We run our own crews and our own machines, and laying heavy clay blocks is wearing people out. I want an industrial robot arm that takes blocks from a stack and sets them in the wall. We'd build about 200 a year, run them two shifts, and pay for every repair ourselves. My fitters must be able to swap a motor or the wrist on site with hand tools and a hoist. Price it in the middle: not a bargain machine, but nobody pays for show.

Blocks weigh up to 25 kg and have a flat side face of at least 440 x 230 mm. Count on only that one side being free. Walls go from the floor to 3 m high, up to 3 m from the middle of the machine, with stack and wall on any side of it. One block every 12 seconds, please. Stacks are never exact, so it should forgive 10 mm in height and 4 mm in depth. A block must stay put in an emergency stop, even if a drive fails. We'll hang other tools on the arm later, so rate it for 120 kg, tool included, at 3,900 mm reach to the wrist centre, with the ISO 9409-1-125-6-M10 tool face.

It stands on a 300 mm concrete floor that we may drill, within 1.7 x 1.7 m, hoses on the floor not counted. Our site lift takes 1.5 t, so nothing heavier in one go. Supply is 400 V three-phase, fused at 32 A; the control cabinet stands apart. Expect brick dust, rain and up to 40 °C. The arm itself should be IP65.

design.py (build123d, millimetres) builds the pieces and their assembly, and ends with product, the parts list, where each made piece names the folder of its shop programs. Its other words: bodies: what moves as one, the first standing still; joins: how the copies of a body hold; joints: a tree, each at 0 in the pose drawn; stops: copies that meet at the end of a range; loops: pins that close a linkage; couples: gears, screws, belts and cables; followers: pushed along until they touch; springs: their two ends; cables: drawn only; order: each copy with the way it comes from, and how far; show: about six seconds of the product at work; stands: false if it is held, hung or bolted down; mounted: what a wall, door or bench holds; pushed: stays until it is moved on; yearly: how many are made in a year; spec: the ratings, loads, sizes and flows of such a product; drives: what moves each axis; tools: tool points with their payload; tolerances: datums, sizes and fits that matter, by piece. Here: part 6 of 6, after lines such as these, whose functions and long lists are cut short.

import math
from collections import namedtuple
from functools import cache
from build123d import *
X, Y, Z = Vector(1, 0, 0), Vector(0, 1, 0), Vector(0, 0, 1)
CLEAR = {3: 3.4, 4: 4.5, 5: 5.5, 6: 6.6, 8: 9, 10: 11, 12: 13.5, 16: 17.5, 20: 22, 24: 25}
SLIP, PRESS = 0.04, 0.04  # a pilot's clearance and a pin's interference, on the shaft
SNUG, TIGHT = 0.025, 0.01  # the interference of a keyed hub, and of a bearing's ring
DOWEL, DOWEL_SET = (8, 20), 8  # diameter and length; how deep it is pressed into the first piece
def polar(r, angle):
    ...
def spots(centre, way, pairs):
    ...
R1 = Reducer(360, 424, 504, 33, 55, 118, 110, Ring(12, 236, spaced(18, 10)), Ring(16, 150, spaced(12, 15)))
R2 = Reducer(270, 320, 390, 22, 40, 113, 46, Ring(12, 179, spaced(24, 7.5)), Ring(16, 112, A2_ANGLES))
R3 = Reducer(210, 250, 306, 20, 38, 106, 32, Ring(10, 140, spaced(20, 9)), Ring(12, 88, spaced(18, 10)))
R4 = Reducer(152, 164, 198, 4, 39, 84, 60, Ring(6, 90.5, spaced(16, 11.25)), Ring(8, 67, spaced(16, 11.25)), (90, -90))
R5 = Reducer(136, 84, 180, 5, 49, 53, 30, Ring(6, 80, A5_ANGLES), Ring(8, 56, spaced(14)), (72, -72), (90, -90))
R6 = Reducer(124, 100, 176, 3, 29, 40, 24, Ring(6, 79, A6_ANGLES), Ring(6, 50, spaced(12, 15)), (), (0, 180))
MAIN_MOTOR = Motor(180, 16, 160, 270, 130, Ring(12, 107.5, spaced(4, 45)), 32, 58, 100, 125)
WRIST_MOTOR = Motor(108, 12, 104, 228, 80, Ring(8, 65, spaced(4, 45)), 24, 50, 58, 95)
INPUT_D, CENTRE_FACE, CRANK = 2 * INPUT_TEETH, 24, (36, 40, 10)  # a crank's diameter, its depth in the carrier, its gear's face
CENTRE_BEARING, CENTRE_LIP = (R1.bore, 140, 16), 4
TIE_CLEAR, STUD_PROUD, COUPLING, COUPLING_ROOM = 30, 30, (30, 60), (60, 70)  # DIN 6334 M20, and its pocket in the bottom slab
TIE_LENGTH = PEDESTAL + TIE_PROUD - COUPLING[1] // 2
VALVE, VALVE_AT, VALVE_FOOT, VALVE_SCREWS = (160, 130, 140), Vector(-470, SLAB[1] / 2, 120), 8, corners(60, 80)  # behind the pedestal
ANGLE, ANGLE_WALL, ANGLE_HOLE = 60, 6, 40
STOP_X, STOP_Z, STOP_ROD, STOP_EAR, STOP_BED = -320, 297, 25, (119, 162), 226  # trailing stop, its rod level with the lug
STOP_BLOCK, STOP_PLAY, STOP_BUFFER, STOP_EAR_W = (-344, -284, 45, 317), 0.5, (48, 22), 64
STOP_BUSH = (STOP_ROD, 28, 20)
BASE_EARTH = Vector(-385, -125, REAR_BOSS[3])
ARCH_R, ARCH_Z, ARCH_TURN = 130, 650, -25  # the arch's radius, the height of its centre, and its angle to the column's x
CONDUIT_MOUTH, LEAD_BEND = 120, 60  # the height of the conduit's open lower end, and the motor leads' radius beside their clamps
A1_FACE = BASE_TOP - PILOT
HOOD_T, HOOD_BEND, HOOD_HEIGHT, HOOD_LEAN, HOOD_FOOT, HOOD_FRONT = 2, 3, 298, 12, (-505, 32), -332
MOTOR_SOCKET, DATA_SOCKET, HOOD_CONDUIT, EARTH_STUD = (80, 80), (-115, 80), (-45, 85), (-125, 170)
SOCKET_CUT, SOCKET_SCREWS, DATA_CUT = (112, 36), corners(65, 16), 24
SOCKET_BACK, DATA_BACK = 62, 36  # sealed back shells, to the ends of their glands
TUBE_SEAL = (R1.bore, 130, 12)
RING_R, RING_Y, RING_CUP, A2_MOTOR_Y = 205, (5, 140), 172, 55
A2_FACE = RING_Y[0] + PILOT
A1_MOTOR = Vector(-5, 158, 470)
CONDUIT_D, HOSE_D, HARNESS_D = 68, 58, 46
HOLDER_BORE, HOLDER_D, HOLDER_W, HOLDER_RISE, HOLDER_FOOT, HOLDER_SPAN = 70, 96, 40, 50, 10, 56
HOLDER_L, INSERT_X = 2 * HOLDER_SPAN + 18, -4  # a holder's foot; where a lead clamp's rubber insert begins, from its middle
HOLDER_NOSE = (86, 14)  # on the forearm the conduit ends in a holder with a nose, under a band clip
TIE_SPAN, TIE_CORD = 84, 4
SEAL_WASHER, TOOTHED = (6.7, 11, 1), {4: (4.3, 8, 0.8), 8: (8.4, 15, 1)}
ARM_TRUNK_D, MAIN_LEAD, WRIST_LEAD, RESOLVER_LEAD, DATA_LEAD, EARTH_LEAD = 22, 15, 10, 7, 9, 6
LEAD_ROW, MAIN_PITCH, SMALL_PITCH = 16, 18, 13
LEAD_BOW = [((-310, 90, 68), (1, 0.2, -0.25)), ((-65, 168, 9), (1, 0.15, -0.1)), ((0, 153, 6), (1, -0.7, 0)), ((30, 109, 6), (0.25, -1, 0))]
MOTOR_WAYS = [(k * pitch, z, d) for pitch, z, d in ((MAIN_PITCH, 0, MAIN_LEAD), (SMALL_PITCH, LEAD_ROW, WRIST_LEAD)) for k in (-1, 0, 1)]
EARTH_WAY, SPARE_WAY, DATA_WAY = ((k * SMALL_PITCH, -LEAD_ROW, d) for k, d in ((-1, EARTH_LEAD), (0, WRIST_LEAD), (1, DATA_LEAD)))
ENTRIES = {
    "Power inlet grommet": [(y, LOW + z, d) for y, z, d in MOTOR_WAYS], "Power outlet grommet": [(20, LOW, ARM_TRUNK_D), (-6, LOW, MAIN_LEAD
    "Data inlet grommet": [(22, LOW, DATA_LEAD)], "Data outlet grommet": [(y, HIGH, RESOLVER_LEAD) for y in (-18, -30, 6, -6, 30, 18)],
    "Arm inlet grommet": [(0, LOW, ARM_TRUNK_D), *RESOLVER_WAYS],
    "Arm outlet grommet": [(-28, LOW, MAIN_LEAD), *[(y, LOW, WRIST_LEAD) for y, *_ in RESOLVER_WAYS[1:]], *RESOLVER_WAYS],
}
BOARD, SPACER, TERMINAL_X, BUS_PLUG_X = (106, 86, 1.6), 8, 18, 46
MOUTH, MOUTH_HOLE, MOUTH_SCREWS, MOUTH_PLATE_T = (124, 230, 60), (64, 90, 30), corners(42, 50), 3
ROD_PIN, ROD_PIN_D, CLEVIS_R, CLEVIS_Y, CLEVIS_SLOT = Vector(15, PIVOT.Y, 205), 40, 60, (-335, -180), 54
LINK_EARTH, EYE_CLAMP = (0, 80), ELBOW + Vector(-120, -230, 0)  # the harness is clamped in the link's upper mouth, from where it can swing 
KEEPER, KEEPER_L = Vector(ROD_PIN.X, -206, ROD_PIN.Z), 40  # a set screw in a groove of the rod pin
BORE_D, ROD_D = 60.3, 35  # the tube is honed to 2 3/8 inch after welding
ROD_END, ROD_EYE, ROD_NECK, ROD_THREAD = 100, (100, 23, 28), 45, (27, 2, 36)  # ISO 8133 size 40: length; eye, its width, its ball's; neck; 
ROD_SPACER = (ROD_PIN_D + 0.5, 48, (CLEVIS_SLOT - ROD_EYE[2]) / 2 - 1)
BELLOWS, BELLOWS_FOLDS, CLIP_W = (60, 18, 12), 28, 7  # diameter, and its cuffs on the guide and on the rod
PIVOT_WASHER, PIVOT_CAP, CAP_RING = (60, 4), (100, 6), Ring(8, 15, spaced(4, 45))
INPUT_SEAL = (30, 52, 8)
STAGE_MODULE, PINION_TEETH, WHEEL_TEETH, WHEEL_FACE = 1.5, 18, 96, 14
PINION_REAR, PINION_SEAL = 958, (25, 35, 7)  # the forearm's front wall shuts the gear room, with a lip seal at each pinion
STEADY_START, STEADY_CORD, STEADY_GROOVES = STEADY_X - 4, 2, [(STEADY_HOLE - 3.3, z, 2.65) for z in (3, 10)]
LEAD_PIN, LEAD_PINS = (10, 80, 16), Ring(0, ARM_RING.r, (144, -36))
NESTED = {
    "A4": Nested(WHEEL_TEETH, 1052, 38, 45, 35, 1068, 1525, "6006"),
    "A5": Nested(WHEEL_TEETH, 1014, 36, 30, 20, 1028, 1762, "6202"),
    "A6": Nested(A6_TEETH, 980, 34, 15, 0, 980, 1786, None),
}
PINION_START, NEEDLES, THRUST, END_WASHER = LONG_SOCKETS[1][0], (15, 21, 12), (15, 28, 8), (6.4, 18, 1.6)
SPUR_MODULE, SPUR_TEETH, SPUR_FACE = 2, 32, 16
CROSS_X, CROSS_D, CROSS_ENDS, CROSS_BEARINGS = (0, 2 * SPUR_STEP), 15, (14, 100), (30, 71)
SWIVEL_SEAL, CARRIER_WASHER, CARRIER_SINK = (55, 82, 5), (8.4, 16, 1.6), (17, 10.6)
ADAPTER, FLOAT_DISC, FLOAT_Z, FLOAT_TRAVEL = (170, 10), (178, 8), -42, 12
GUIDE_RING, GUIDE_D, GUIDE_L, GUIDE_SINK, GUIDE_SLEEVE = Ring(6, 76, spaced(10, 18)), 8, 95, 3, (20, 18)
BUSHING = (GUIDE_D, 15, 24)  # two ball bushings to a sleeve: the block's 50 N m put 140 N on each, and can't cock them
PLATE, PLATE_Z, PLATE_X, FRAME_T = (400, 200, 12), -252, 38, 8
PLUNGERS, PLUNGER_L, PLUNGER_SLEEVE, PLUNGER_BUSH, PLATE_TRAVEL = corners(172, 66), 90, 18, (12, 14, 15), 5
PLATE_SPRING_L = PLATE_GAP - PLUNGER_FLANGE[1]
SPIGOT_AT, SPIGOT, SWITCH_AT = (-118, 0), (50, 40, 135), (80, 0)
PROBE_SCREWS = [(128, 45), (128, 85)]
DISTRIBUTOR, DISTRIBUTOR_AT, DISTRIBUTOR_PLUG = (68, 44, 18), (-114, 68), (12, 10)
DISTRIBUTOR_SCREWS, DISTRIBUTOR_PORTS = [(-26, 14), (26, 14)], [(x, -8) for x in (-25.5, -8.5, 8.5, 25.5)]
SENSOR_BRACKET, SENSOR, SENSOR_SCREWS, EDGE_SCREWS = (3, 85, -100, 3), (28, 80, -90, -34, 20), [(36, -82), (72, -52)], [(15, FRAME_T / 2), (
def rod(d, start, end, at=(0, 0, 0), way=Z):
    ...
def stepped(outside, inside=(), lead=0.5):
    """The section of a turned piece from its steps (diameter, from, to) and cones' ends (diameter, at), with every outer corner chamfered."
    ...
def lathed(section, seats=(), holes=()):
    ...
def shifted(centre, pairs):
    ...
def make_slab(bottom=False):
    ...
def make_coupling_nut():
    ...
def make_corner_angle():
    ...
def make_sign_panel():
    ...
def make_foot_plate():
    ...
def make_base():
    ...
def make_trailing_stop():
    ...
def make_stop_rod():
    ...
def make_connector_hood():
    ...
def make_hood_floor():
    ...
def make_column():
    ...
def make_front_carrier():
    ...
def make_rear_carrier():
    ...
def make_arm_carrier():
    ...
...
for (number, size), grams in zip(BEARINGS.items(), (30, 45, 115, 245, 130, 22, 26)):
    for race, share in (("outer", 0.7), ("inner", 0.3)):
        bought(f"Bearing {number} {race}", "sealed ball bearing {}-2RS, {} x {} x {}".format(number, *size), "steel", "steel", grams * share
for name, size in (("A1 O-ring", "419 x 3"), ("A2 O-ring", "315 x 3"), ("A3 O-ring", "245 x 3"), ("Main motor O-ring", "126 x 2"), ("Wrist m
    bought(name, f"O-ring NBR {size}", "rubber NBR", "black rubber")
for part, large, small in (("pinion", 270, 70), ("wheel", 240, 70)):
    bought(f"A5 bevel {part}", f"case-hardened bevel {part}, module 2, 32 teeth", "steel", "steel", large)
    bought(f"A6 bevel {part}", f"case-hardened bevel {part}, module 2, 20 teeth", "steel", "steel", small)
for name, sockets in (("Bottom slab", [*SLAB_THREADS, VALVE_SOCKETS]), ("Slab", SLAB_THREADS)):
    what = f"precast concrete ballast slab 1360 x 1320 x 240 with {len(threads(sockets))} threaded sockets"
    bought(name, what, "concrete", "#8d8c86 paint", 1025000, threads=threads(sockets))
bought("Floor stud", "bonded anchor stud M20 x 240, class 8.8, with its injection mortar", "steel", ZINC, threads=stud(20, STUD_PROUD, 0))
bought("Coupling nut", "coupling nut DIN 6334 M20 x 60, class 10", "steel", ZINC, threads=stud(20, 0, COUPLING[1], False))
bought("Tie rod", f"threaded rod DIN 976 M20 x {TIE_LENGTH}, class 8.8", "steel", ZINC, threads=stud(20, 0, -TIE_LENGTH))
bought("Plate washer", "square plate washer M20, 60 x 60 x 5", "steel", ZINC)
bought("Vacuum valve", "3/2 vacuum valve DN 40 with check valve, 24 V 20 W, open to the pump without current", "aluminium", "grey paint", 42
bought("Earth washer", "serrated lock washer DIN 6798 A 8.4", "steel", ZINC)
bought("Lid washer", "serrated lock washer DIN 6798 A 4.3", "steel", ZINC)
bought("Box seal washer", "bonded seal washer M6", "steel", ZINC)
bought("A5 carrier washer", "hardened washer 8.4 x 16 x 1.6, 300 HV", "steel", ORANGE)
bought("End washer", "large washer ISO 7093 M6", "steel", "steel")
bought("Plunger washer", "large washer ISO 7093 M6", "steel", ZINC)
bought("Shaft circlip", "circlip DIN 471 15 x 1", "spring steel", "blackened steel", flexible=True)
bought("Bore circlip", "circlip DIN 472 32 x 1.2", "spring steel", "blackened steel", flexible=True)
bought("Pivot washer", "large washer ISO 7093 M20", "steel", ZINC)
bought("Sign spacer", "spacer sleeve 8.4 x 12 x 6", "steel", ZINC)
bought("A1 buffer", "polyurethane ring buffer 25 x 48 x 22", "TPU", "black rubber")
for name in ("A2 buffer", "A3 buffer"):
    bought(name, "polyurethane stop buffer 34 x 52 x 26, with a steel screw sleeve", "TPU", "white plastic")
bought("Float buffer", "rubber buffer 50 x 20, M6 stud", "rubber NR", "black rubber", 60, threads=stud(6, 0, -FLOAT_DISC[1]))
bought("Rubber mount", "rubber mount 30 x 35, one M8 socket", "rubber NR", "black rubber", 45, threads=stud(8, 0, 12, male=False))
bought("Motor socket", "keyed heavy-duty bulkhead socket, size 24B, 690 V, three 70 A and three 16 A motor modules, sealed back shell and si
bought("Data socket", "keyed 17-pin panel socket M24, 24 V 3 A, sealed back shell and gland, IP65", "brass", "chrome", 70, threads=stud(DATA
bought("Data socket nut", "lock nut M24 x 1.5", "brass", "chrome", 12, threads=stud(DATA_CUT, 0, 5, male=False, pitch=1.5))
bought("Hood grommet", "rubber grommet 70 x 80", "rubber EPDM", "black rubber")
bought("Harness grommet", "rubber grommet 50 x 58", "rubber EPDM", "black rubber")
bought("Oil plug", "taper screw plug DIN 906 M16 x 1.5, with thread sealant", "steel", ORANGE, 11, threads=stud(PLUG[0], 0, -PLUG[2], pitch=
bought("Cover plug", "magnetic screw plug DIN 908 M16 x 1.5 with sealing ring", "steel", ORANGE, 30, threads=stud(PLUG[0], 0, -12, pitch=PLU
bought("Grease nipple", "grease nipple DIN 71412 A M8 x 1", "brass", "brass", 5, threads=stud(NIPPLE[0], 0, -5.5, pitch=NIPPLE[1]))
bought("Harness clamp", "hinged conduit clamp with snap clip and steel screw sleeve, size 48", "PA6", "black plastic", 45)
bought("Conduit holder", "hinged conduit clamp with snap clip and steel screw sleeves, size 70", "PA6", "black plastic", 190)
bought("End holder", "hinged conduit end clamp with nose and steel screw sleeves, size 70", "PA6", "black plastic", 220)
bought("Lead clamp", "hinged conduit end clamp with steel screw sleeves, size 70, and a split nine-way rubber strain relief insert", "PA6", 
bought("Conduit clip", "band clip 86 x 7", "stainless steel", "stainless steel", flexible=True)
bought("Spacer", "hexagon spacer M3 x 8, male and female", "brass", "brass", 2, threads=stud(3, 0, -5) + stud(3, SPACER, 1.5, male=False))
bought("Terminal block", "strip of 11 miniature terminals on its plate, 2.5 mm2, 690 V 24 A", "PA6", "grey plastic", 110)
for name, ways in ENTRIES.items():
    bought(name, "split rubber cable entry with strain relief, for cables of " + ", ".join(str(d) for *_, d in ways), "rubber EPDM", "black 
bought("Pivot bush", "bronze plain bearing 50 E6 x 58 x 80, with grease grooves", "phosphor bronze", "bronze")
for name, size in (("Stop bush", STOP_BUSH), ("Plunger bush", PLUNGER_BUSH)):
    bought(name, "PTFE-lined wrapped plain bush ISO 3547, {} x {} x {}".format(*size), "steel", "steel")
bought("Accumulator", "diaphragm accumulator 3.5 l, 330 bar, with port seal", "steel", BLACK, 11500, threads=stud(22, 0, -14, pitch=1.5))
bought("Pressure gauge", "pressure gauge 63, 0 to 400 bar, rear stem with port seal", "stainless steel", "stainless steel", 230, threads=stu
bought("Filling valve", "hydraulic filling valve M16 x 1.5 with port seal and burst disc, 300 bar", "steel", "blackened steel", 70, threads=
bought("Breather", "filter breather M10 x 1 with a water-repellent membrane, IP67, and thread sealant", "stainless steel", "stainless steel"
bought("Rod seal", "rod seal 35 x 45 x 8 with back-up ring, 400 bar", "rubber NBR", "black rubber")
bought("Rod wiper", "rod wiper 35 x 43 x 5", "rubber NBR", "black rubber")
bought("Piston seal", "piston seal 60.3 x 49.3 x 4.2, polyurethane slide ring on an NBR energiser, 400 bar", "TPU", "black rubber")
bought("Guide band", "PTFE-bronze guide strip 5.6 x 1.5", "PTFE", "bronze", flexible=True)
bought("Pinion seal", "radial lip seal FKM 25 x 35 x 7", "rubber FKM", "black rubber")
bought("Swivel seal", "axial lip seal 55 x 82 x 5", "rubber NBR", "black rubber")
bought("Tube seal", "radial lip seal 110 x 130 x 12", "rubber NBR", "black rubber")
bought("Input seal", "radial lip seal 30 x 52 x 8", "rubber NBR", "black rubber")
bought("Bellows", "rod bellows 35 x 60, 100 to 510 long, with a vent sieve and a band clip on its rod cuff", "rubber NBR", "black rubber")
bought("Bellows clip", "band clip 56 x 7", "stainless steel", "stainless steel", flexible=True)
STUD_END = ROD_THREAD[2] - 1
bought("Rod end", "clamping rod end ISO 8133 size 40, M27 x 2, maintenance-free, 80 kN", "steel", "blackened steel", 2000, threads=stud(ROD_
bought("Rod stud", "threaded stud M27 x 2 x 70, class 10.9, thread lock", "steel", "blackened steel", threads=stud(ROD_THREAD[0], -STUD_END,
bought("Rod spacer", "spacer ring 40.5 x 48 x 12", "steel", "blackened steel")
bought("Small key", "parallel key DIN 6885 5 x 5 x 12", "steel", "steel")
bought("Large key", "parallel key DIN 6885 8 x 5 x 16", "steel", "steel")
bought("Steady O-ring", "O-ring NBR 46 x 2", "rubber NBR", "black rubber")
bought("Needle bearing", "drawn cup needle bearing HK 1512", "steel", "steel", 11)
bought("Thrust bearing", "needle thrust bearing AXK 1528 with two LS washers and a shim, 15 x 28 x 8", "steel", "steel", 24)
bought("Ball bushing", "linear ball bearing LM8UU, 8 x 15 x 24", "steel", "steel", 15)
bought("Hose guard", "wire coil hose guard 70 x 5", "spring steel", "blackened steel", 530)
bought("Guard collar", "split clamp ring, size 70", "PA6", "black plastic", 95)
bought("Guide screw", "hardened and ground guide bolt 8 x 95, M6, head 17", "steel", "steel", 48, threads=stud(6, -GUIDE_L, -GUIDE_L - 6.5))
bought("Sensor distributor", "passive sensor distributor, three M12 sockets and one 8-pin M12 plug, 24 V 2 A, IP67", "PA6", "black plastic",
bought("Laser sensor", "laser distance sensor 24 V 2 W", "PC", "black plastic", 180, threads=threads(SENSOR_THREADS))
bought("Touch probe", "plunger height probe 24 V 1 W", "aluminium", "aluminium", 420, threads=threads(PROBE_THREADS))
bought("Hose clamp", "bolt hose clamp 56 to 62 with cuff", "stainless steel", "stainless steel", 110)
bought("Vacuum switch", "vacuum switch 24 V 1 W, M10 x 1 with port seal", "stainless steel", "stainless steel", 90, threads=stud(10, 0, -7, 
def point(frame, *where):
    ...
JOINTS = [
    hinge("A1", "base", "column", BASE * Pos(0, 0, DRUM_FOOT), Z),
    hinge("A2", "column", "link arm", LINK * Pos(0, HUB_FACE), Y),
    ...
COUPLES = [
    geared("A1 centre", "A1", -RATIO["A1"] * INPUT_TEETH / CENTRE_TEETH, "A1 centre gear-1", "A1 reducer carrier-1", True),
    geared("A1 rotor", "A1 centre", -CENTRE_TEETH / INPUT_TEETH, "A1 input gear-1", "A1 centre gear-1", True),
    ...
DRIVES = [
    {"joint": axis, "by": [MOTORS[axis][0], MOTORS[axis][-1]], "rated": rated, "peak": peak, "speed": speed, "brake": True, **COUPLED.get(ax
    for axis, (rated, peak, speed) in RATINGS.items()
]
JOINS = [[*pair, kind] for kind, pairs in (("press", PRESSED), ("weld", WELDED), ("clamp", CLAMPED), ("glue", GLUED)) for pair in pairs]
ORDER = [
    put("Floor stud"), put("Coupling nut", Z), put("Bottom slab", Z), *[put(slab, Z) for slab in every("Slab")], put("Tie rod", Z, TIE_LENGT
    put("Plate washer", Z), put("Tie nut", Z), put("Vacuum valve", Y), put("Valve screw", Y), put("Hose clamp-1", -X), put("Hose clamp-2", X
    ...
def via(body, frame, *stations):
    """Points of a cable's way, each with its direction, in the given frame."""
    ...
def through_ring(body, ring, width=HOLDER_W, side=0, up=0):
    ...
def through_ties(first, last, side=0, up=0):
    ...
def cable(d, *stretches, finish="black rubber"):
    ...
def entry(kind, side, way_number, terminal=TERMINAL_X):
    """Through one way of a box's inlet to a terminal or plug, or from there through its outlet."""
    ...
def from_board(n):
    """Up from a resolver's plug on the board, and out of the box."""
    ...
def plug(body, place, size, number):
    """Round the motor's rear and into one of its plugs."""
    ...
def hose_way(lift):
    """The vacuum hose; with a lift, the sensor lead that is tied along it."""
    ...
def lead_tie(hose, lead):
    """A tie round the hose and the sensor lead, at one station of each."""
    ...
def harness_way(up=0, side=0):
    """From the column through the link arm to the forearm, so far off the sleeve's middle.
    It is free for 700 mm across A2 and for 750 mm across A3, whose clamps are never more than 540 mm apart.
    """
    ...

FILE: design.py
def column_loop(loop, up, side):
    """From a box's outlet round to the sleeve."""
    return via("column", COLUMN, (loop, -X), ((side - 490, 380, 486 + up), -Y))


def arm_loop(way_number, up, side):
    """From the sleeve's end round to a way of the forearm's box."""
    y, z, _ = ENTRIES["Arm inlet grommet"][way_number]
    return via("forearm", ARM, ((480, side - 40, 215 + up), (1, 0, 0.1)), ((610 + side, -105, 205 + up), -Y), ((550 - y / 2, -160 - side, 150 + z), -X))


def lug(body, place, way, leaving=False):
    """A ring lug under an earth screw's head; its lead lies along way."""
    way = Vector(way).normalized()
    return via(body, place, *[(way * r + Z * z, way if leaving else -way) for r, z in ((30, 8), (5, 4))[:: -1 if leaving else 1]])


def over_arch(y=0, z=0):
    return via("column", ARCH, *[((*polar(ARCH_R + y, angle), -z), polar(1, angle + 90)) for angle in range(0, 181, 45)])


def lead_bend(x, y, z, side, *angles):
    """Stations on a lead's bend beside its clamp, toward the clamp's clip (side 1) or its foot (-1)."""
    r = LEAD_BEND - side * z
    return [((x + r * s, y, side * (LEAD_BEND - r * c)), (c, 0, side * s)) for c, s in (polar(1, angle) for angle in angles)]


def across_a1(y, z, side=1):
    """A lead turns up into its way in the base's clamp, and is free up the axis and over the arch, to the same way in the column's clamp."""
    insert = [((x, y, z), X) for x in (INSERT_X, HOLDER_W / 2)]
    return via("base", BASE_GRIP, *lead_bend(INSERT_X, y, z, side, -90, -60, -30), *insert) + over_arch(y, z) + via("column", COLUMN_GRIP, *insert)


def motor_lead(n):
    """From the motor socket, in a bow through the base and across A1, to the column's box."""
    y, z, d = MOTOR_WAYS[n]
    bow = [(Vector(where) + Z.cross(Vector(way)).normalized() * y + Z * z, way) for where, way in LEAD_BOW]
    return cable(
        d, via("base", HOOD * Pos(*MOTOR_SOCKET), ((y, z - LEAD_ROW / 2 + 1, SOCKET_BACK), Z)), via("base", BASE, *bow), across_a1(y, z),
        via("column", COLUMN_GRIP, *lead_bend(HOLDER_W / 2, y, z, 1, 30, 60, 90)), entry("Power", "inlet", n),
    )


def to_arm_motor(n, k):
    """From the forearm's box to the power or resolver plug of A3, A4, A5 or A6."""
    if n == 0:
        return via("forearm", ARM, ((360, 290 + 15 * k, 120), (-1, 0.2, -0.4))) + plug("forearm", A3_DRIVE, MAIN_MOTOR, k)
    y, z = ((125, 150), (175, 40), (200, 90))[n - 1]
    way = via("forearm", ARM, ((380, 255 + 12 * k, 154 + 11 * n), -X), ((0, 95 + 12 * k, 179 + 11 * n), -X), ((-230, y, z), (-1, 0.2, -0.5)))
    return way + plug("forearm", places("Wrist motor stator")[n - 1], WRIST_MOTOR, k)


EARTH, HOSE = "green plastic", "#cfd0d2 plastic"
TOOL_LEAD, LEAD_LIFT, LEAD_TIES = 8, HOSE_D / 2 + 6, (3, 6, 7, 11, -5, -4)  # the ties stand at these stations of the hose
LASER_PORT, LEAD_PORT, SWITCH_PORT, PROBE_PORT = spots(-Z * (DISTRIBUTOR[2] + DISTRIBUTOR_PLUG[1]), Z, shifted(DISTRIBUTOR_AT, DISTRIBUTOR_PORTS))
# Each sensor's lead: its socket, the top of its bow with its direction, and the sensor's body and plug.
SENSOR_LEADS = [
    (LASER_PORT, ((-178, 58, -132), -X), "tool", (-PLATE[0] / 2 - 13, 54, SENSOR[2])),
    (SWITCH_PORT, ((-10, 35, -100), X), "plate", (*SWITCH_AT, -26)),
    (PROBE_PORT, ((20, 72, -100), X), "tool", (*PROBE_SCREWS[1], -30)),
]
IN_SLEEVE = [(-8, 15), (-16, 5), (-16, -5), (-8, -15)]  # the four resolver leads, under the power trunk
TIE_LOOP = [
    (Vector(0, *polar((d + TIE_CORD) / 2, angle)) + Z * z, (0, *polar(1, angle + 90)))
    for d, z, angles in ((CONDUIT_D, 0, (-90, 0)), (HOSE_D, TIE_SPAN, (0, 90, 180)), (CONDUIT_D, 0, (180, 270))) for angle in angles
]
# Spare hose lies in a loop on the floor, and is drawn up as A1 turns.
HOSE_LOOP = via("base", FLOOR, ((-960, 760, 40), -X), ((-1250, 480, 30), -Y), ((-870, 110, 30), (0.5, -1, 0)))
CABLES = [
    # vacuum hose from the vane pump, which stands apart, to the valve and on to the plate, and the sensor lead along it
    cable(HOSE_D, via("base", FLOOR, ((150, 1100, 30), -Y)), via("base", VALVE_PORTS[1], ((0, 0, 0), Z)), finish=HOSE),
    cable(HOSE_D, via("base", VALVE_PORTS[0], ((0, 0, 0), -Z)), HOSE_LOOP, hose_way(0), via("plate", SUCTION, ((*SPIGOT_AT, -SPIGOT[2]), Z)), finish=HOSE),
    cable(6, via("base", FLOOR, ((VALVE_AT.X, 1100, 3), -Y), ((VALVE_AT.X, 850, 300), (0, -1, 0.5))), via("base", VALVE_PLACE, ((0, -VALVE[1], VALVE[2] / 2), Y))),
    cable(TOOL_LEAD, via("base", FLOOR, ((-1100, -100, 4), (1, -0.5, 0))), hose_way(LEAD_LIFT), via("tool", FRAME, (LEAD_PORT, Z))),
    *[cable(TIE_CORD, lead_tie(hose_way(0)[k], hose_way(LEAD_LIFT)[k]), finish="white plastic") for k in LEAD_TIES],
    *[cable(5, via("tool", FRAME, (port, -Z), bow), via(body, FRAME, (end, Z))) for port, bow, body, end in SENSOR_LEADS],
    # outer conduit for spare tool lines: 805 mm are free across A2, where its holders get 760 apart, and 920 across A3, where they get 750 apart;
    # the slack at A2 bows out to the side, with the hose
    cable(
        CONDUIT_D, through_ring("column", FIRST_RING),
        through_ring("column", REAR_RING), via("column", COLUMN, ((-140, -470, 470), (1, 0, -0.1))), through_ties(0, 0), through_ring("column", FRONT_RING), through_ties(1, 1),
        via("column", COLUMN, ((640, -590, 475), (0.7, 0.3, 0.65))), through_ring("link arm", LOWER_RING), through_ties(2, 4), through_ring("link arm", UPPER_RING),
        via("forearm", ARM, ((50, -450, 175), (0, 0.35, 1)), ((135, -317, 315), (0.65, 0.75, 0.15))), through_ring("forearm", ARM_RING_PLACE),
    ),
    *[cable(TIE_CORD, via(*tie, *TIE_LOOP), finish="white plastic") for tie in CABLE_TIES],
    # sleeve of the forearm's trunk, resolver leads and earth lead
    cable(HARNESS_D, harness_way()),
    # a fixed stub takes spare tool lines from the hood into the base; they cross A1 in the lead clamps' spare way
    cable(CONDUIT_D, via("base", HOOD, ((*HOOD_CONDUIT, -30), Z), ((*HOOD_CONDUIT, 15), Z)), via("base", BASE, ((-380, -45, 92), (1, 0, -0.2)))),
    # A1's conduit, of 56 mm bore, is fast to the column alone and takes no twist; its open lower end turns freely over the base's clamp
    cable(
        CONDUIT_D, via("column", COLUMN, (Z * CONDUIT_MOUTH, Z)), through_ring("column", AXIS_RING * Rot(0, 0, 180)), over_arch(),
        via("column", COLUMN_GRIP, (X * INSERT_X, X)),
    ),
    # six motor leads and the data lead, from the sockets to the column's boxes; the trunk goes on to the forearm's box
    *[motor_lead(n) for n in range(len(MOTOR_WAYS))],
    cable(
        DATA_LEAD, via("base", HOOD, ((*DATA_SOCKET, DATA_BACK), Z)), via("base", BASE, ((-330, -115, 80), (1, 0, -0.2)), ((-100, -120, 22), X)), across_a1(*DATA_WAY[:2], -1),
        via("column", COLUMN, ((-268, 108, 492), (-0.9, 0.45, -1)), ((-315, 135, 475), (-1, 0.7, 0)), ((-364, 215, 473), Y)), entry("Data", "inlet", 0, BUS_PLUG_X),
    ),
    cable(ARM_TRUNK_D, entry("Power", "outlet", 0), column_loop((-350, 580, 496), 8, 0), harness_way(8), arm_loop(0, 8, 0), entry("Arm", "inlet", 0)),
    # a power and a resolver lead to each motor
    *[
        cable(d, from_board(n) if k else entry("Power", "outlet", n + 1), via("column", COLUMN, *way), plug("column", drive, MAIN_MOTOR, k))
        for k, (d, y) in enumerate(((MAIN_LEAD, 510), (RESOLVER_LEAD, 540)))
        for n, (drive, way) in enumerate(((A1_DRIVE, [((-90, y, 506), (1, -0.3, 0.3))]), (A2_DRIVE, [((-90, y - 10, 470), X), ((380, 255, 560), (1, -0.2, 0.1))])))
    ],
    *[cable(WRIST_LEAD if n else MAIN_LEAD, entry("Arm", "outlet", n), to_arm_motor(n, 0)) for n in range(4)],
    *[
        cable(
            RESOLVER_LEAD, from_board(n + 2), column_loop((-425, 505 + 10 * ((n + 2) % 4), 480), *place), harness_way(*place),
            arm_loop(n + 1, *place), entry("Arm", "inlet", n + 1), entry("Arm", "outlet", n + 4), to_arm_motor(n, 1),
        )
        for n, place in enumerate(IN_SLEEVE)
    ],
    # earth leads: from the stud to base and column, from there to link arm and forearm, and to the three boxes
    cable(EARTH_LEAD, via("base", HOOD, ((*EARTH_STUD, HOOD_T + 9), Z)), lug("base", BASE * Pos(BASE_EARTH), -X), finish=EARTH),
    cable(
        EARTH_LEAD, via("base", HOOD, ((*EARTH_STUD, HOOD_T + 9), Z)), via("base", BASE, ((-400, -105, 135), X), ((-100, -95, 24), X)), across_a1(*EARTH_WAY[:2], -1),
        via("column", COLUMN, ((-200, 80, 482), (1, -0.2, -0.5)), ((-150, 78, 456), (1, 0.2, -0.6)), ((-120, 115, 415), (0, 1, -0.7))), lug("column", COLUMN_LUG, -Y), finish=EARTH,
    ),
    cable(EARTH_LEAD, lug("column", COLUMN_LUG, Y, True), via("column", COLUMN, ((-115, 330, 420), (0, 1, 0.5)), ((-125, 350, 450), (-0.5, 0, 1))), lug("column", POWER_LUG, X), finish=EARTH),
    cable(EARTH_LEAD, lug("column", COLUMN_LUG, (-1, 1), True), via("column", COLUMN, ((-370, 350, 412), (-1, 0.3, 0)), ((-420, 340, 440), (0, -1, 0.7))), lug("column", DATA_LUG, X), finish=EARTH),
    cable(
        EARTH_LEAD, lug("column", COLUMN_LUG, -X, True), via("column", COLUMN, ((-390, 215, 415), -X), ((-450, 190, 455), -Y)), harness_way(-7)[:7],
        via("link arm", LINK_LUG, (Z * 6, -Z)), finish=EARTH,
    ),
    cable(
        EARTH_LEAD, via("link arm", LINK_LUG, (Z * 6, Z), ((0, -LINK_EARTH[1] / 2, 55), -Y)), harness_way(-7)[7:],
        via("forearm", ARM_LUG, ((-35, -10, 45), X), (Z * 6, -Z)), finish=EARTH,
    ),
    cable(EARTH_LEAD, via("forearm", ARM_LUG, (Z * 6, Z), ((55, -10, 40), X), ((90, 15, 20), Y)), via("forearm", ARM_BOX_LUG, (Z * 6, -Z)), finish=EARTH),
]

BODIES = {}

for name, entries in PLACES.items():
    for k, (body, _) in enumerate(entries):
        BODIES.setdefault(body, []).append(f"{name}-{k + 1}")


def copies(name, piece):
    return [place * piece for place in places(name)]


if __name__ == "__main__":
    assembly = Compound(children=[
        *copies("Bottom slab", make_slab(bottom=True)),  # Bottom slab
        *copies("Slab", make_slab()),  # Slab
        *copies("Floor stud", tube(20, 0, 0, STUD_PROUD)),  # Floor stud
        *copies("Coupling nut", make_coupling_nut()),  # Coupling nut
        *copies("Tie rod", tube(20, 0, -TIE_LENGTH, 0)),  # Tie rod
        *copies("Plate washer", make_plate_washer()),  # Plate washer
        *copies("Tie nut", make_nut(20)),  # Tie nut
        *copies("Vacuum valve", make_vacuum_valve()),  # Vacuum valve
        *copies("Valve screw", make_screw(*SCREWS["Valve screw"])),  # Valve screw
        *copies("Corner angle", make_corner_angle()),  # Corner angle
        *copies("Angle screw", make_screw(*SCREWS["Angle screw"])),  # Angle screw
        *copies("Sign spacer", make_ring(8.4, 12, ANGLE_WALL)),  # Sign spacer
        *copies("Sign panel", make_sign_panel()),  # Sign panel
        *copies("Sign screw", make_screw(*SCREWS["Sign screw"])),  # Sign screw
        *copies("Foot plate", make_foot_plate()),  # Foot plate
        *copies("Anchor rod", tube(20, 0, -200, 0)),  # Anchor rod
        *copies("Anchor washer", make_ring(21, 37, 3)),  # Anchor washer
        *copies("Anchor nut", make_nut(20)),  # Anchor nut
        *copies("Base", make_base()),  # Base
        *copies("Base washer", make_ring(25, 44, 4)),  # Base washer
        *copies("Base bolt", make_bolt(24, 60, 15)),  # Base bolt
        *copies("Stop rod", make_stop_rod()),  # Stop rod
        *copies("A1 buffer", make_ring(STOP_ROD - 0.5, *STOP_BUFFER)),  # A1 buffer
        *copies("Trailing stop", make_trailing_stop()),  # Trailing stop
        *copies("Stop bush", make_plain_bush(*STOP_BUSH)),  # Stop bush
        *copies("Earth screw", make_screw(*SCREWS["Earth screw"])),  # Earth screw
        *copies("Connector hood", make_connector_hood()),  # Connector hood
        *copies("Hood floor", make_hood_floor()),  # Hood floor
        *copies("Hood floor screw", make_screw(*SCREWS["Hood floor screw"])),  # Hood floor screw
        *copies("Hood floor nut", make_nut(6)),  # Hood floor nut
        *copies("Hood screw", make_screw(*SCREWS["Hood screw"])),  # Hood screw
        *copies("Motor socket", make_motor_socket()),  # Motor socket
        *copies("Socket screw", make_screw(*SCREWS["Socket screw"])),  # Socket screw
        *copies("Socket nut", make_nut(4)),  # Socket nut
        *copies("Data socket", make_data_socket()),  # Data socket
        *copies("Data socket nut", joined([hexagon(30, 0, 5)], [rod(DATA_CUT, 0, 5)])),  # Data socket nut
        *copies("Earth stud", make_screw(*SCREWS["Earth stud"])),  # Earth stud
        *copies("Earth nut", make_nut(8)),  # Earth nut
        *copies("Earth washer", make_ring(*TOOTHED[8])),  # Earth washer
        *copies("Hood grommet", make_grommet(HOLDER_BORE, HOLDER_BORE + 10, HOOD_T)),  # Hood grommet
        *copies("A1 reducer case", make_reducer_case(R1)),  # A1 reducer case
        *copies("A1 reducer carrier", make_reducer_carrier(R1)),  # A1 reducer carrier
        *copies("A1 main bearing", make_ring(*main_bearings(R1)[1])),  # A1 main bearing
        *copies("A1 centre gear", make_centre_gear()),  # A1 centre gear
        *copies("A1 centre bearing", make_ring(*CENTRE_BEARING)),  # A1 centre bearing
        *copies("A1 lip seal", make_ring(*reducer_seal(R1))),  # A1 lip seal
        *copies("A1 O-ring", make_o_ring(R1.body - 4.8, SEAL_CORD)),  # A1 O-ring
        *copies("A1 carrier screw", make_screw(*SCREWS["A1 carrier screw"])),  # A1 carrier screw
        *copies("A1 case screw", make_screw(*SCREWS["A1 case screw"])),  # A1 case screw
        *copies("Column", make_column()),  # Column
        *copies("Tube seal", make_lip_seal(*TUBE_SEAL)),  # Tube seal
        *copies("Oil plug", make_oil_plug()),  # Oil plug
        *copies("Main motor stator", make_motor_stator(MAIN_MOTOR)),  # Main motor stator
        *copies("Main motor brake", make_motor_brake(MAIN_MOTOR)),  # Main motor brake
        *copies("Main motor resolver", make_motor_resolver(MAIN_MOTOR)),  # Main motor resolver
        *copies("Main motor O-ring", make_o_ring(MAIN_MOTOR.pilot - 3.2, 2)),  # Main motor O-ring
        *copies("Main motor screw", make_screw(*SCREWS["Main motor screw"])),  # Main motor screw
        *copies("Main motor rotor", make_motor_rotor(MAIN_MOTOR)),  # Main motor rotor
        *copies("A1 input gear", make_input_gear(A1_MOTOR.Z - A1_FACE - R1.length - 2, INPUT_D)),  # A1 input gear
        *copies("A2 input gear", make_input_gear(A2_MOTOR_Y - A2_FACE + R2.length + CRANK[2], INPUT_D)),  # A2 input gear
        *copies("A2 crank", make_crank()),  # A2 crank
        *copies("A2 reducer case", make_reducer_case(R2)),  # A2 reducer case
        *copies("A2 reducer carrier", make_reducer_carrier(R2)),  # A2 reducer carrier
        *copies("A2 main bearing", make_ring(*main_bearings(R2)[1])),  # A2 main bearing
        *copies("A2 lip seal", make_ring(*reducer_seal(R2))),  # A2 lip seal
        *copies("A2 O-ring", make_o_ring(R2.body - 4.8, SEAL_CORD)),  # A2 O-ring
        *copies("A2 carrier screw", make_screw(*SCREWS["A2 carrier screw"])),  # A2 carrier screw
        *copies("A2 case screw", make_screw(*SCREWS["A2 case screw"])),  # A2 case screw
        *copies("A2 buffer", make_block_buffer()),  # A2 buffer
        *copies("Buffer screw", make_screw(*SCREWS["Buffer screw"])),  # Buffer screw
        *copies("Front carrier", make_front_carrier()),  # Front carrier
        *copies("Rear carrier", make_rear_carrier()),  # Rear carrier
        *copies("Carrier screw", make_screw(*SCREWS["Carrier screw"])),  # Carrier screw
        *copies("Conduit holder", make_holder()),  # Conduit holder
        *copies("End holder", make_end_holder()),  # End holder
        *copies("Lead clamp", make_lead_clamp()),  # Lead clamp
        *copies("Cable bracket", make_cable_bracket()),  # Cable bracket
        *copies("Cable bracket screw, thread lock", make_screw(*SCREWS["Cable bracket screw, thread lock"])),  # Cable bracket screw, thread lock
        *copies("Conduit clip", make_ring(HOLDER_NOSE[0], HOLDER_NOSE[0] + 1.4, CLIP_W)),  # Conduit clip
        *copies("Harness clamp", make_harness_clamp()),  # Harness clamp
        *copies("Harness clamp screw", make_screw(*SCREWS["Harness clamp screw"])),  # Harness clamp screw
        *copies("Holder screw", make_screw(*SCREWS["Holder screw"])),  # Holder screw
        *copies("Wiring box", make_wiring_box()),  # Wiring box
        *copies("Box seal washer", make_ring(*SEAL_WASHER)),  # Box seal washer
        *copies("Box screw", make_screw(*SCREWS["Box screw"])),  # Box screw
        *copies("Spacer", make_spacer()),  # Spacer
        *copies("Terminal block", make_terminal_block()),  # Terminal block
        *copies("Board screw", make_screw(*SCREWS["Board screw"])),  # Board screw
        *copies("Power outlet grommet", make_cable_entry(ENTRIES["Power outlet grommet"])),  # Power outlet grommet
        *copies("Power inlet grommet", make_cable_entry(ENTRIES["Power inlet grommet"])),  # Power inlet grommet
        *copies("Lid gasket", make_lid_gasket()),  # Lid gasket
        *copies("Box lid", make_box_lid()),  # Box lid
        *copies("Lid washer", make_ring(*TOOTHED[4])),  # Lid washer
        *copies("Lid screw", make_screw(*SCREWS["Lid screw"])),  # Lid screw
        *copies("Resolver board", make_resolver_board()),  # Resolver board
        *copies("Data outlet grommet", make_cable_entry(ENTRIES["Data outlet grommet"])),  # Data outlet grommet
        *copies("Data inlet grommet", make_cable_entry(ENTRIES["Data inlet grommet"])),  # Data inlet grommet
        *copies("Link arm", make_link_arm()),  # Link arm
        *copies("Harness plate", make_harness_plate()),  # Harness plate
        *copies("Harness grommet", make_grommet(HARNESS_D + 4, HARNESS_D + 12, MOUTH_PLATE_T)),  # Harness grommet
        *copies("Harness plate screw, thread lock", make_screw(*SCREWS["Harness plate screw, thread lock"])),  # Harness plate screw, thread lock
        *copies("Pivot pin", make_pivot_pin()),  # Pivot pin
        *copies("Pivot washer", make_ring(CLEAR[20], *PIVOT_WASHER)),  # Pivot washer
        *copies("Pivot screw", make_screw(*SCREWS["Pivot screw"])),  # Pivot screw
        *copies("Pivot cap", make_pivot_cap()),  # Pivot cap
        *copies("Pivot cap screw", make_screw(*SCREWS["Pivot cap screw"])),  # Pivot cap screw
        *copies("Cylinder eye", make_cylinder_eye()),  # Cylinder eye
        *copies("Pivot bush", make_pivot_bush()),  # Pivot bush
        *copies("Grease nipple", make_grease_nipple()),  # Grease nipple
        *copies("Cylinder barrel", make_cylinder_barrel()),  # Cylinder barrel
        *copies("Breather", make_breather()),  # Breather
        *copies("Barrel collar", make_barrel_collar()),  # Barrel collar
        *copies("Cylinder head", make_cylinder_head()),  # Cylinder head
        *copies("Manifold", make_manifold()),  # Manifold
        *copies("Accumulator", make_accumulator()),  # Accumulator
        *copies("Pressure gauge", make_gauge()),  # Pressure gauge
        *copies("Filling valve", make_filling_valve()),  # Filling valve
        *copies("Rod guide", make_rod_guide()),  # Rod guide
        *copies("Rod seal", make_ring(ROD_D - 0.7, ROD_SEAL[1] + 0.7, ROD_SEAL[2])),  # Rod seal
        *copies("Rod wiper", make_lip_seal(*WIPER)),  # Rod wiper
        *copies("Cylinder O-ring", make_o_ring(GLAND_GROOVE[0], SEAL_CORD)),  # Cylinder O-ring
        *copies("Rod guide screw", make_screw(*SCREWS["Rod guide screw"])),  # Rod guide screw
        *copies("Bellows", make_bellows()),  # Bellows
        *copies("Bellows clip", make_band_clip(GLAND_NOSE)),  # Bellows clip
        *copies("Piston rod", make_piston_rod()),  # Piston rod
        *copies("Piston", make_piston()),  # Piston
        *copies("Piston seal", make_ring(PISTON_GROOVE[0] - 0.8, BORE_D + 0.6, PISTON_GROOVE[2] - 0.2)),  # Piston seal
        *copies("Guide band", make_ring(BAND_GROOVES[0][0], BORE_D - 0.06, BAND_GROOVES[0][2] - 0.2)),  # Guide band
        *copies("Piston O-ring", make_o_ring(*PISTON_RING)),  # Piston O-ring
        *copies("Piston screw", make_screw(*SCREWS["Piston screw"])),  # Piston screw
        *copies("Rod end", make_rod_end()),  # Rod end
        *copies("Rod stud", tube(ROD_THREAD[0], 0, -STUD_END, STUD_END)),  # Rod stud
        *copies("Rod spacer", make_ring(*ROD_SPACER)),  # Rod spacer
        *copies("Rod pin", make_rod_pin()),  # Rod pin
        *copies("Keeper screw, thread lock", joined([rod(10, -KEEPER_L, 0)], [hexagon(5, -6, 0)])),  # Keeper screw, thread lock
        *copies("A3 reducer case", make_reducer_case(R3)),  # A3 reducer case
        *copies("A3 reducer carrier", make_reducer_carrier(R3)),  # A3 reducer carrier
        *copies("A3 main bearing", make_ring(*main_bearings(R3)[1])),  # A3 main bearing
        *copies("A3 lip seal", make_ring(*reducer_seal(R3))),  # A3 lip seal
        *copies("A3 O-ring", make_o_ring(R3.body - 4.8, SEAL_CORD)),  # A3 O-ring
        *copies("A3 carrier screw", make_screw(*SCREWS["A3 carrier screw"])),  # A3 carrier screw
        *copies("A3 case screw", make_screw(*SCREWS["A3 case screw"])),  # A3 case screw
        *copies("Forearm", make_forearm()),  # Forearm
        *copies("Input seal", make_lip_seal(*INPUT_SEAL)),  # Input seal
        *copies("A3 buffer", make_block_buffer()),  # A3 buffer
        *copies("A3 input gear", make_input_gear(270, INPUT_SEAL[0])),  # A3 input gear
        *copies("Gear case", make_gear_case()),  # Gear case
        *copies("Arm extension", make_arm_extension()),  # Arm extension
        *copies("Extension screw", make_screw(*SCREWS["Extension screw"])),  # Extension screw
        *copies("Wrist motor stator", make_motor_stator(WRIST_MOTOR)),  # Wrist motor stator
        *copies("Wrist motor brake", make_motor_brake(WRIST_MOTOR)),  # Wrist motor brake
        *copies("Wrist motor resolver", make_motor_resolver(WRIST_MOTOR)),  # Wrist motor resolver
        *copies("Wrist motor O-ring", make_o_ring(WRIST_MOTOR.pilot - 3.2, 2)),  # Wrist motor O-ring
        *copies("Wrist motor screw", make_screw(*SCREWS["Wrist motor screw"])),  # Wrist motor screw
        *copies("Wrist motor rotor", make_motor_rotor(WRIST_MOTOR)),  # Wrist motor rotor
        *copies("Long shaft", make_long_shaft()),  # Long shaft
        *copies("A4 pinion", make_pinion("A4")),  # A4 pinion
        *copies("Pinion seal", make_lip_seal(*PINION_SEAL)),  # Pinion seal
        *copies("Dowel", lathed(stepped([(DOWEL[0] + TIGHT, 0, DOWEL[1])]))),  # Dowel
        *copies("Wrist guide pin", lathed(stepped([(LEAD_PIN[0] + TIGHT, 0, LEAD_PIN[1])], lead=1.5))),  # Wrist guide pin
        *copies("A6 stage idler", make_idler(STAGE_MODULE)),  # A6 stage idler
        *copies("Shaft circlip", make_circlip("shaft")),  # Shaft circlip
        *copies("Bore circlip", make_circlip("bore")),  # Bore circlip
        *copies("End washer", make_ring(*END_WASHER)),  # End washer
        *copies("End screw, thread lock", make_screw(*SCREWS["End screw, thread lock"])),  # End screw, thread lock
        *copies("Bearing 6002 outer", make_race("6002", inner=False)),  # Bearing 6002 outer
        *copies("Bearing 6002 inner", make_race("6002", inner=True)),  # Bearing 6002 inner
        *copies("Bearing 6805 outer", make_race("6805", inner=False)),  # Bearing 6805 outer
        *copies("Bearing 6805 inner", make_race("6805", inner=True)),  # Bearing 6805 inner
        *copies("Bearing 6806 outer", make_race("6806", inner=False)),  # Bearing 6806 outer
        *copies("Bearing 6806 inner", make_race("6806", inner=True)),  # Bearing 6806 inner
        *copies("Steady sleeve", make_steady_sleeve()),  # Steady sleeve
        *copies("Steady O-ring", make_o_ring(STEADY_GROOVES[0][0], STEADY_CORD)),  # Steady O-ring
        *copies("A4 wheel", make_wheel("A4")),  # A4 wheel
        *copies("A4 shaft", make_nested_shaft("A4")),  # A4 shaft
        *copies("Large key", make_key(30)),  # Large key
        *copies("A5 pinion", make_pinion("A5")),  # A5 pinion
        *copies("A5 wheel", make_wheel("A5")),  # A5 wheel
        *copies("A5 shaft", make_nested_shaft("A5")),  # A5 shaft
        *copies("A6 pinion", make_pinion("A6")),  # A6 pinion
        *copies("A6 wheel", make_wheel("A6")),  # A6 wheel

        *copies("A6 shaft", make_nested_shaft("A6")),  # A6 shaft
        *copies("Small key", make_key(15)),  # Small key
        *copies("Bearing 6009 outer", make_race("6009", inner=False)),  # Bearing 6009 outer
        *copies("Bearing 6009 inner", make_race("6009", inner=True)),  # Bearing 6009 inner
        *copies("Bearing 6006 outer", make_race("6006", inner=False)),  # Bearing 6006 outer
        *copies("Bearing 6006 inner", make_race("6006", inner=True)),  # Bearing 6006 inner
        *copies("Bearing 6202 outer", make_race("6202", inner=False)),  # Bearing 6202 outer
        *copies("Bearing 6202 inner", make_race("6202", inner=True)),  # Bearing 6202 inner
        *copies("Arm carrier", make_arm_carrier()),  # Arm carrier
        *copies("Arm carrier screw, thread lock", make_screw(*SCREWS["Arm carrier screw, thread lock"])),  # Arm carrier screw, thread lock
        *copies("Arm outlet grommet", make_cable_entry(ENTRIES["Arm outlet grommet"])),  # Arm outlet grommet
        *copies("Arm inlet grommet", make_cable_entry(ENTRIES["Arm inlet grommet"])),  # Arm inlet grommet
        *copies("A4 reducer case", make_reducer_case(R4)),  # A4 reducer case
        *copies("A4 reducer carrier", make_reducer_carrier(R4)),  # A4 reducer carrier
        *copies("A4 reducer input", make_a4_input()),  # A4 reducer input
        *copies("A4 case screw", make_screw(*SCREWS["A4 case screw"])),  # A4 case screw
        *copies("A4 carrier screw", make_screw(*SCREWS["A4 carrier screw"])),  # A4 carrier screw
        *copies("Wrist body", make_wrist_body()),  # Wrist body
        *copies("Bearing sleeve", make_bearing_sleeve()),  # Bearing sleeve
        *copies("Needle bearing", make_ring(NEEDLES[0] + SLIP, NEEDLES[1] + PRESS, NEEDLES[2])),  # Needle bearing
        *copies("Thrust bearing", make_ring(THRUST[0] + RUN, THRUST[1], THRUST[2] - SLIP)),  # Thrust bearing
        *copies("Swivel seal", make_ring(SWIVEL_SEAL[0] - 0.6, SWIVEL_SEAL[1], SWIVEL_SEAL[2] + 0.6)),  # Swivel seal
        *copies("A5 bevel pinion", make_bevel("large", NESTED["A5"].d, nose=THRUST[1] + 0.2)),  # A5 bevel pinion
        *copies("A6 bevel pinion", make_bevel("small", CROSS_D)),  # A6 bevel pinion
        *copies("A5 reducer case", make_reducer_case(R5)),  # A5 reducer case
        *copies("A5 reducer carrier", make_reducer_carrier(R5)),  # A5 reducer carrier
        *copies("A5 reducer input", make_eccentric(R5, 20, R5.length + 1, R5.length + 19)),  # A5 reducer input
        *copies("A5 bevel wheel", make_bevel("large", 20, wheel=True, hub=11)),  # A5 bevel wheel
        *copies("A5 carrier washer", make_ring(*CARRIER_WASHER)),  # A5 carrier washer
        *copies("A5 case screw", make_screw(*SCREWS["A5 case screw"])),  # A5 case screw
        *copies("A5 carrier screw", make_screw(*SCREWS["A5 carrier screw"])),  # A5 carrier screw
        *copies("Swivel housing", make_swivel_housing()),  # Swivel housing
        *copies("Spur housing", make_spur_housing()),  # Spur housing
        *copies("Wrist cover", make_wrist_cover()),  # Wrist cover
        *copies("Bearing 6910 outer", make_race("6910", inner=False)),  # Bearing 6910 outer
        *copies("Bearing 6910 inner", make_race("6910", inner=True)),  # Bearing 6910 inner
        *copies("Cross shaft", make_cross_shaft()),  # Cross shaft
        *copies("Spur gear", make_spur_gear()),  # Spur gear
        *copies("A6 bevel wheel", make_bevel("small", CROSS_D, wheel=True)),  # A6 bevel wheel
        *copies("Idler pin", make_idler_pin()),  # Idler pin
        *copies("Idler gear", make_idler(SPUR_MODULE)),  # Idler gear
        *copies("Cover plug", make_cover_plug()),  # Cover plug
        *copies("Spur housing screw", make_screw(*SCREWS["Spur housing screw"])),  # Spur housing screw
        *copies("Cover screw", make_screw(*SCREWS["Cover screw"])),  # Cover screw
        *copies("A6 reducer case", make_reducer_case(R6)),  # A6 reducer case
        *copies("A6 reducer carrier", make_reducer_carrier(R6)),  # A6 reducer carrier
        *copies("A6 reducer input", make_eccentric(R6, CROSS_D, R6.length + 3, R6.length + 18)),  # A6 reducer input
        *copies("A6 case screw", make_screw(*SCREWS["A6 case screw"])),  # A6 case screw
        *copies("Tool flange", make_tool_flange()),  # Tool flange
        *copies("Flange screw", make_screw(*SCREWS["Flange screw"])),  # Flange screw
        *copies("Mast foot", make_mast_foot()),  # Mast foot
        *copies("Mast post", make_mast_post()),  # Mast post
        *copies("Mast jib", make_mast_jib()),  # Mast jib
        *copies("Mast brace", make_mast_brace()),  # Mast brace
        *copies("Mast hanger", make_mast_hanger()),  # Mast hanger
        *copies("Mast screw", make_screw(*SCREWS["Mast screw"])),  # Mast screw
        *copies("Hose guard", make_hose_guard()),  # Hose guard
        *copies("Guard collar", make_guard_collar()),  # Guard collar
        *copies("Tool adapter", make_tool_adapter()),  # Tool adapter
        *copies("Tool pin", make_tool_pin()),  # Tool pin
        *copies("Tool screw", make_screw(*SCREWS["Tool screw"])),  # Tool screw
        *copies("Guide screw", make_shoulder_screw(17, GUIDE_L, 6.5)),  # Guide screw
        *copies("Ball bushing", make_ring(BUSHING[0] + SNUG, BUSHING[1] - SLIP, BUSHING[2])),  # Ball bushing
        *copies("Float spring", make_float_spring()),  # Float spring
        *copies("Float disc", make_float_disc()),  # Float disc
        *copies("Guide sleeve", make_guide_sleeve()),  # Guide sleeve
        *copies("Float buffer", make_stud_buffer(50, -FLOAT_Z - ADAPTER[1] - FLOAT_TRAVEL, 6, FLOAT_DISC[1])),  # Float buffer
        *copies("Bracket head", make_bracket_head()),  # Bracket head
        *copies("Bracket screw", make_screw(*SCREWS["Bracket screw"])),  # Bracket screw
        *copies("Bracket upright", make_bracket_upright()),  # Bracket upright
        *copies("Bracket shelf", make_bracket_shelf()),  # Bracket shelf
        *copies("Bracket gusset", make_bracket_gusset()),  # Bracket gusset
        *copies("Tool frame", make_tool_frame()),  # Tool frame
        *copies("Frame screw", make_screw(*SCREWS["Frame screw"])),  # Frame screw
        *copies("Laser sensor", make_laser_sensor()),  # Laser sensor
        *copies("Laser screw", make_screw(*SCREWS["Laser screw"])),  # Laser screw
        *copies("Sensor bracket", make_sensor_bracket()),  # Sensor bracket
        *copies("Sensor bracket screw", make_screw(*SCREWS["Sensor bracket screw"])),  # Sensor bracket screw
        *copies("Touch probe", make_touch_probe()),  # Touch probe
        *copies("Sensor screw", make_screw(*SCREWS["Sensor screw"])),  # Sensor screw
        *copies("Rubber mount", make_rubber_mount()),  # Rubber mount
        *copies("Mount screw", make_screw(*SCREWS["Mount screw"])),  # Mount screw
        *copies("Plunger sleeve", make_plunger_sleeve()),  # Plunger sleeve
        *copies("Plate spring", make_plate_spring()),  # Plate spring
        *copies("Plunger bush", make_plain_bush(*PLUNGER_BUSH)),  # Plunger bush
        *copies("Sleeve screw, thread lock", make_screw(*SCREWS["Sleeve screw, thread lock"])),  # Sleeve screw, thread lock
        *copies("Plunger", make_plunger()),  # Plunger
        *copies("Plunger flange screw, thread lock", make_screw(*SCREWS["Plunger flange screw, thread lock"])),  # Plunger flange screw, thread lock
        *copies("Plunger washer", make_ring(*END_WASHER)),  # Plunger washer
        *copies("Plunger screw, thread lock", make_screw(*SCREWS["Plunger screw, thread lock"])),  # Plunger screw, thread lock
        *copies("Sensor distributor", make_distributor()),  # Sensor distributor
        *copies("Distributor screw", make_screw(*SCREWS["Distributor screw"])),  # Distributor screw
        *copies("Suction plate", make_suction_plate()),  # Suction plate
        *copies("Plate seal", make_plate_seal()),  # Plate seal
        *copies("Screen", make_screen()),  # Screen
        *copies("Screen screw, thread lock", make_screw(*SCREWS["Screen screw, thread lock"])),  # Screen screw, thread lock
        *copies("Hose spigot", make_hose_spigot()),  # Hose spigot
        *copies("Hose clamp", make_hose_clamp()),  # Hose clamp
        *copies("Vacuum switch", make_vacuum_switch()),  # Vacuum switch
    ])

product = {
    "name": "Six-axis block-laying industrial robot arm",
    "yearly": 200,
    "pieces": PIECES,
    "bodies": BODIES,
    "stands": False,
    "mounted": ["Bottom slab-1", *every("Coupling nut")],  # on the floor; the nuts are drawn down on it by their bonded studs
    "joins": JOINS,
    "joints": JOINTS,
    "couples": COUPLES,
    "drives": DRIVES,
    "loops": [{"between": ["piston", "link arm"], "at": point(LINK, ROD_PIN), "axis": Y}],
    # The drum's lug carries the block to a buffer at either end; the A2 and A3 buffers are met just past the ranges.
    "followers": [{"joint": "trailing stop", "between": ["Trailing stop-1", "Column-1"], "pushed": True}],
    "stops": [
        {"joint": "float", "at": 0, "between": ["Guide sleeve-1", "Guide screw-1"]},
        {"joint": "float", "at": FLOAT_TRAVEL, "between": ["Float buffer-1", "Tool adapter-1"]},
        {"joint": "plate", "at": 0, "between": ["Plunger washer-1", "Plunger sleeve-1"]},
        {"joint": "plate", "at": PLATE_TRAVEL, "between": ["Suction plate-1", "Rubber mount-1"]},
    ],
    "springs": [
        {"copy": copy, "from": [seat, place.position], "to": [body, point(place, Z * length)]}
        for name, seat, body, length in (
            ("Float spring", "tool", "flange", -FLOAT_Z - ADAPTER[1]), ("Plate spring", "tool", "plate", PLATE_SPRING_L),
            ("Bellows", "cylinder", "piston", BELLOWS_L),  # it only stretches with the stroke, and carries nothing
        )
        for copy, place in zip(every(name), places(name))
    ],
    # The payload is the arm's rating, the tool included. At 0.6 bar the plate sucks with 2,570 N, which holds 1,290 N along the seal and 257 N m
    # of peel. A 25 kg block asks 370 N and 60 N m in work and in an emergency stop, both at 0.5 g, and 880 N and 144 N m if a drive fails and
    # the brakes stop it alone. The arm lifts only once the vacuum switch reports that pressure.
    "tools": [{"on": "Tool flange-1", "at": TOOL.position, "payload_kg": 120}],
    # The cabinet stands apart, on 400 V three-phase. Its two-channel stop circuit, which the fence's gates also trip, makes a stop of category 1: the motors slow the arm on its path,
    # then a safe timer cuts the amplifiers and drops the brakes. Vacuum stays on.
    # Motor rail: six amplifiers on a 600 V link, 64 A peak for A1 to A3 (6 mm2; A2's peak asks 56 A), 16 A for A4 to A6 (1.5 mm2). The cores
    #   run unbroken in screened sleeves from the motor socket to the motors' plugs. Each motor has a lead of its own, of 15 or 10 mm, as far as the
    #   column's box. Those of A1 and A2 go on to their motors; the others join in the 22 mm trunk, which fans out in the forearm's box.
    # Across A1, the motor leads, the data lead and the earth lead are PUR robot leads with spiral screens where screened, rated for a twist of
    #   360 degrees a metre each way. They lie loose and greased in their conduit, laid straight at A1 = 0, and are held by the two lead clamps alone.
    # Brake rail: 24 V 6 A from the cabinet's two brake outputs. The boxes' strips share it out, on a pair in each motor lead, and join the screens.
    # Earth: from the M8 stud to base and column, on to link arm and forearm, and to all three boxes, each on a screw of its own with its
    #   face left bare; serrated washers bond hood and lids. Each motor lead has an earth core.
    # Data rail: 24 V 0.5 A and the serial line, from the data socket by the 9 mm lead to the resolver board. Six screened 7 mm leads run
    #   unbroken from its plugs to the motors, each with three resolver pairs and one for the winding's temperature sensor.
    #   Their screens and the 9 mm lead's, which has a pin of its own, meet on the board and reach the earthed box through three of its screws.
    # Tool rail: 24 V 0.5 A and three inputs of the cabinet, by the 8 mm lead along the hose to the distributor on the tool. From there a 5 mm
    #   lead each takes 24 V and 0 V to laser sensor, probe and vacuum switch, and brings its signal back.
    # Valve rail: a 24 V 1 A output of the cabinet, by the 6 mm lead. It shuts the pump off and vents the plate, which lets the block go.
    "cables": CABLES,
    "order": ORDER,
    # The dowel holes at the wrist's reducers are finish-reamed through both pieces when their screws are tight.
    "tolerances": {"together": [["Arm extension", "A4 reducer case"], ["Wrist body", "A5 reducer case"], ["Swivel housing", "A5 reducer carrier"], ["Tool flange", "A6 reducer carrier"]]},
    "show": [
        {"move": {"A2": 32, "A3": -20, "A5": -12, "A6": -2}, "seconds": 1.2},
        {"move": {"plate": 3}, "seconds": 0.2},
        {"move": {"plate": 0, "A1": -35, "A2": 35, "A3": -55, "A4": 30, "A5": 20, "A6": -120}, "seconds": 1.2},
        {"move": {"A1": -80, "A2": 86, "A3": -63, "A4": 0, "A5": -23, "A6": -351}, "seconds": 1.8},
        {"move": {"float": 8}, "seconds": 0.3},
        {"move": {"A1": 0, "A2": 0, "A3": 0, "A5": 0, "A6": 0, "float": 0}, "seconds": 2},
    ],
    # 1,230 kg for the arm; 130 kg for tool, mast and fixings and 4,100 kg for the slabs are estimates, and so is the power.
    # IP65 holds for the arm's joints, motors and boxes; the hood and the tool are open
    "spec": {
        "grams": 5460000, "volts": 400, "watts": 13000, "ip": 65, "mates": [["Tool flange-1", "PCD 125"]],
        "flows": [{"of": "air", "bar": 0.6, "in": point(SUCTION, 0, 0, PLATE[2] - 2), "out": point(SUCTION, *SPIGOT_AT, 5 - SPIGOT[2])}],
    },
}
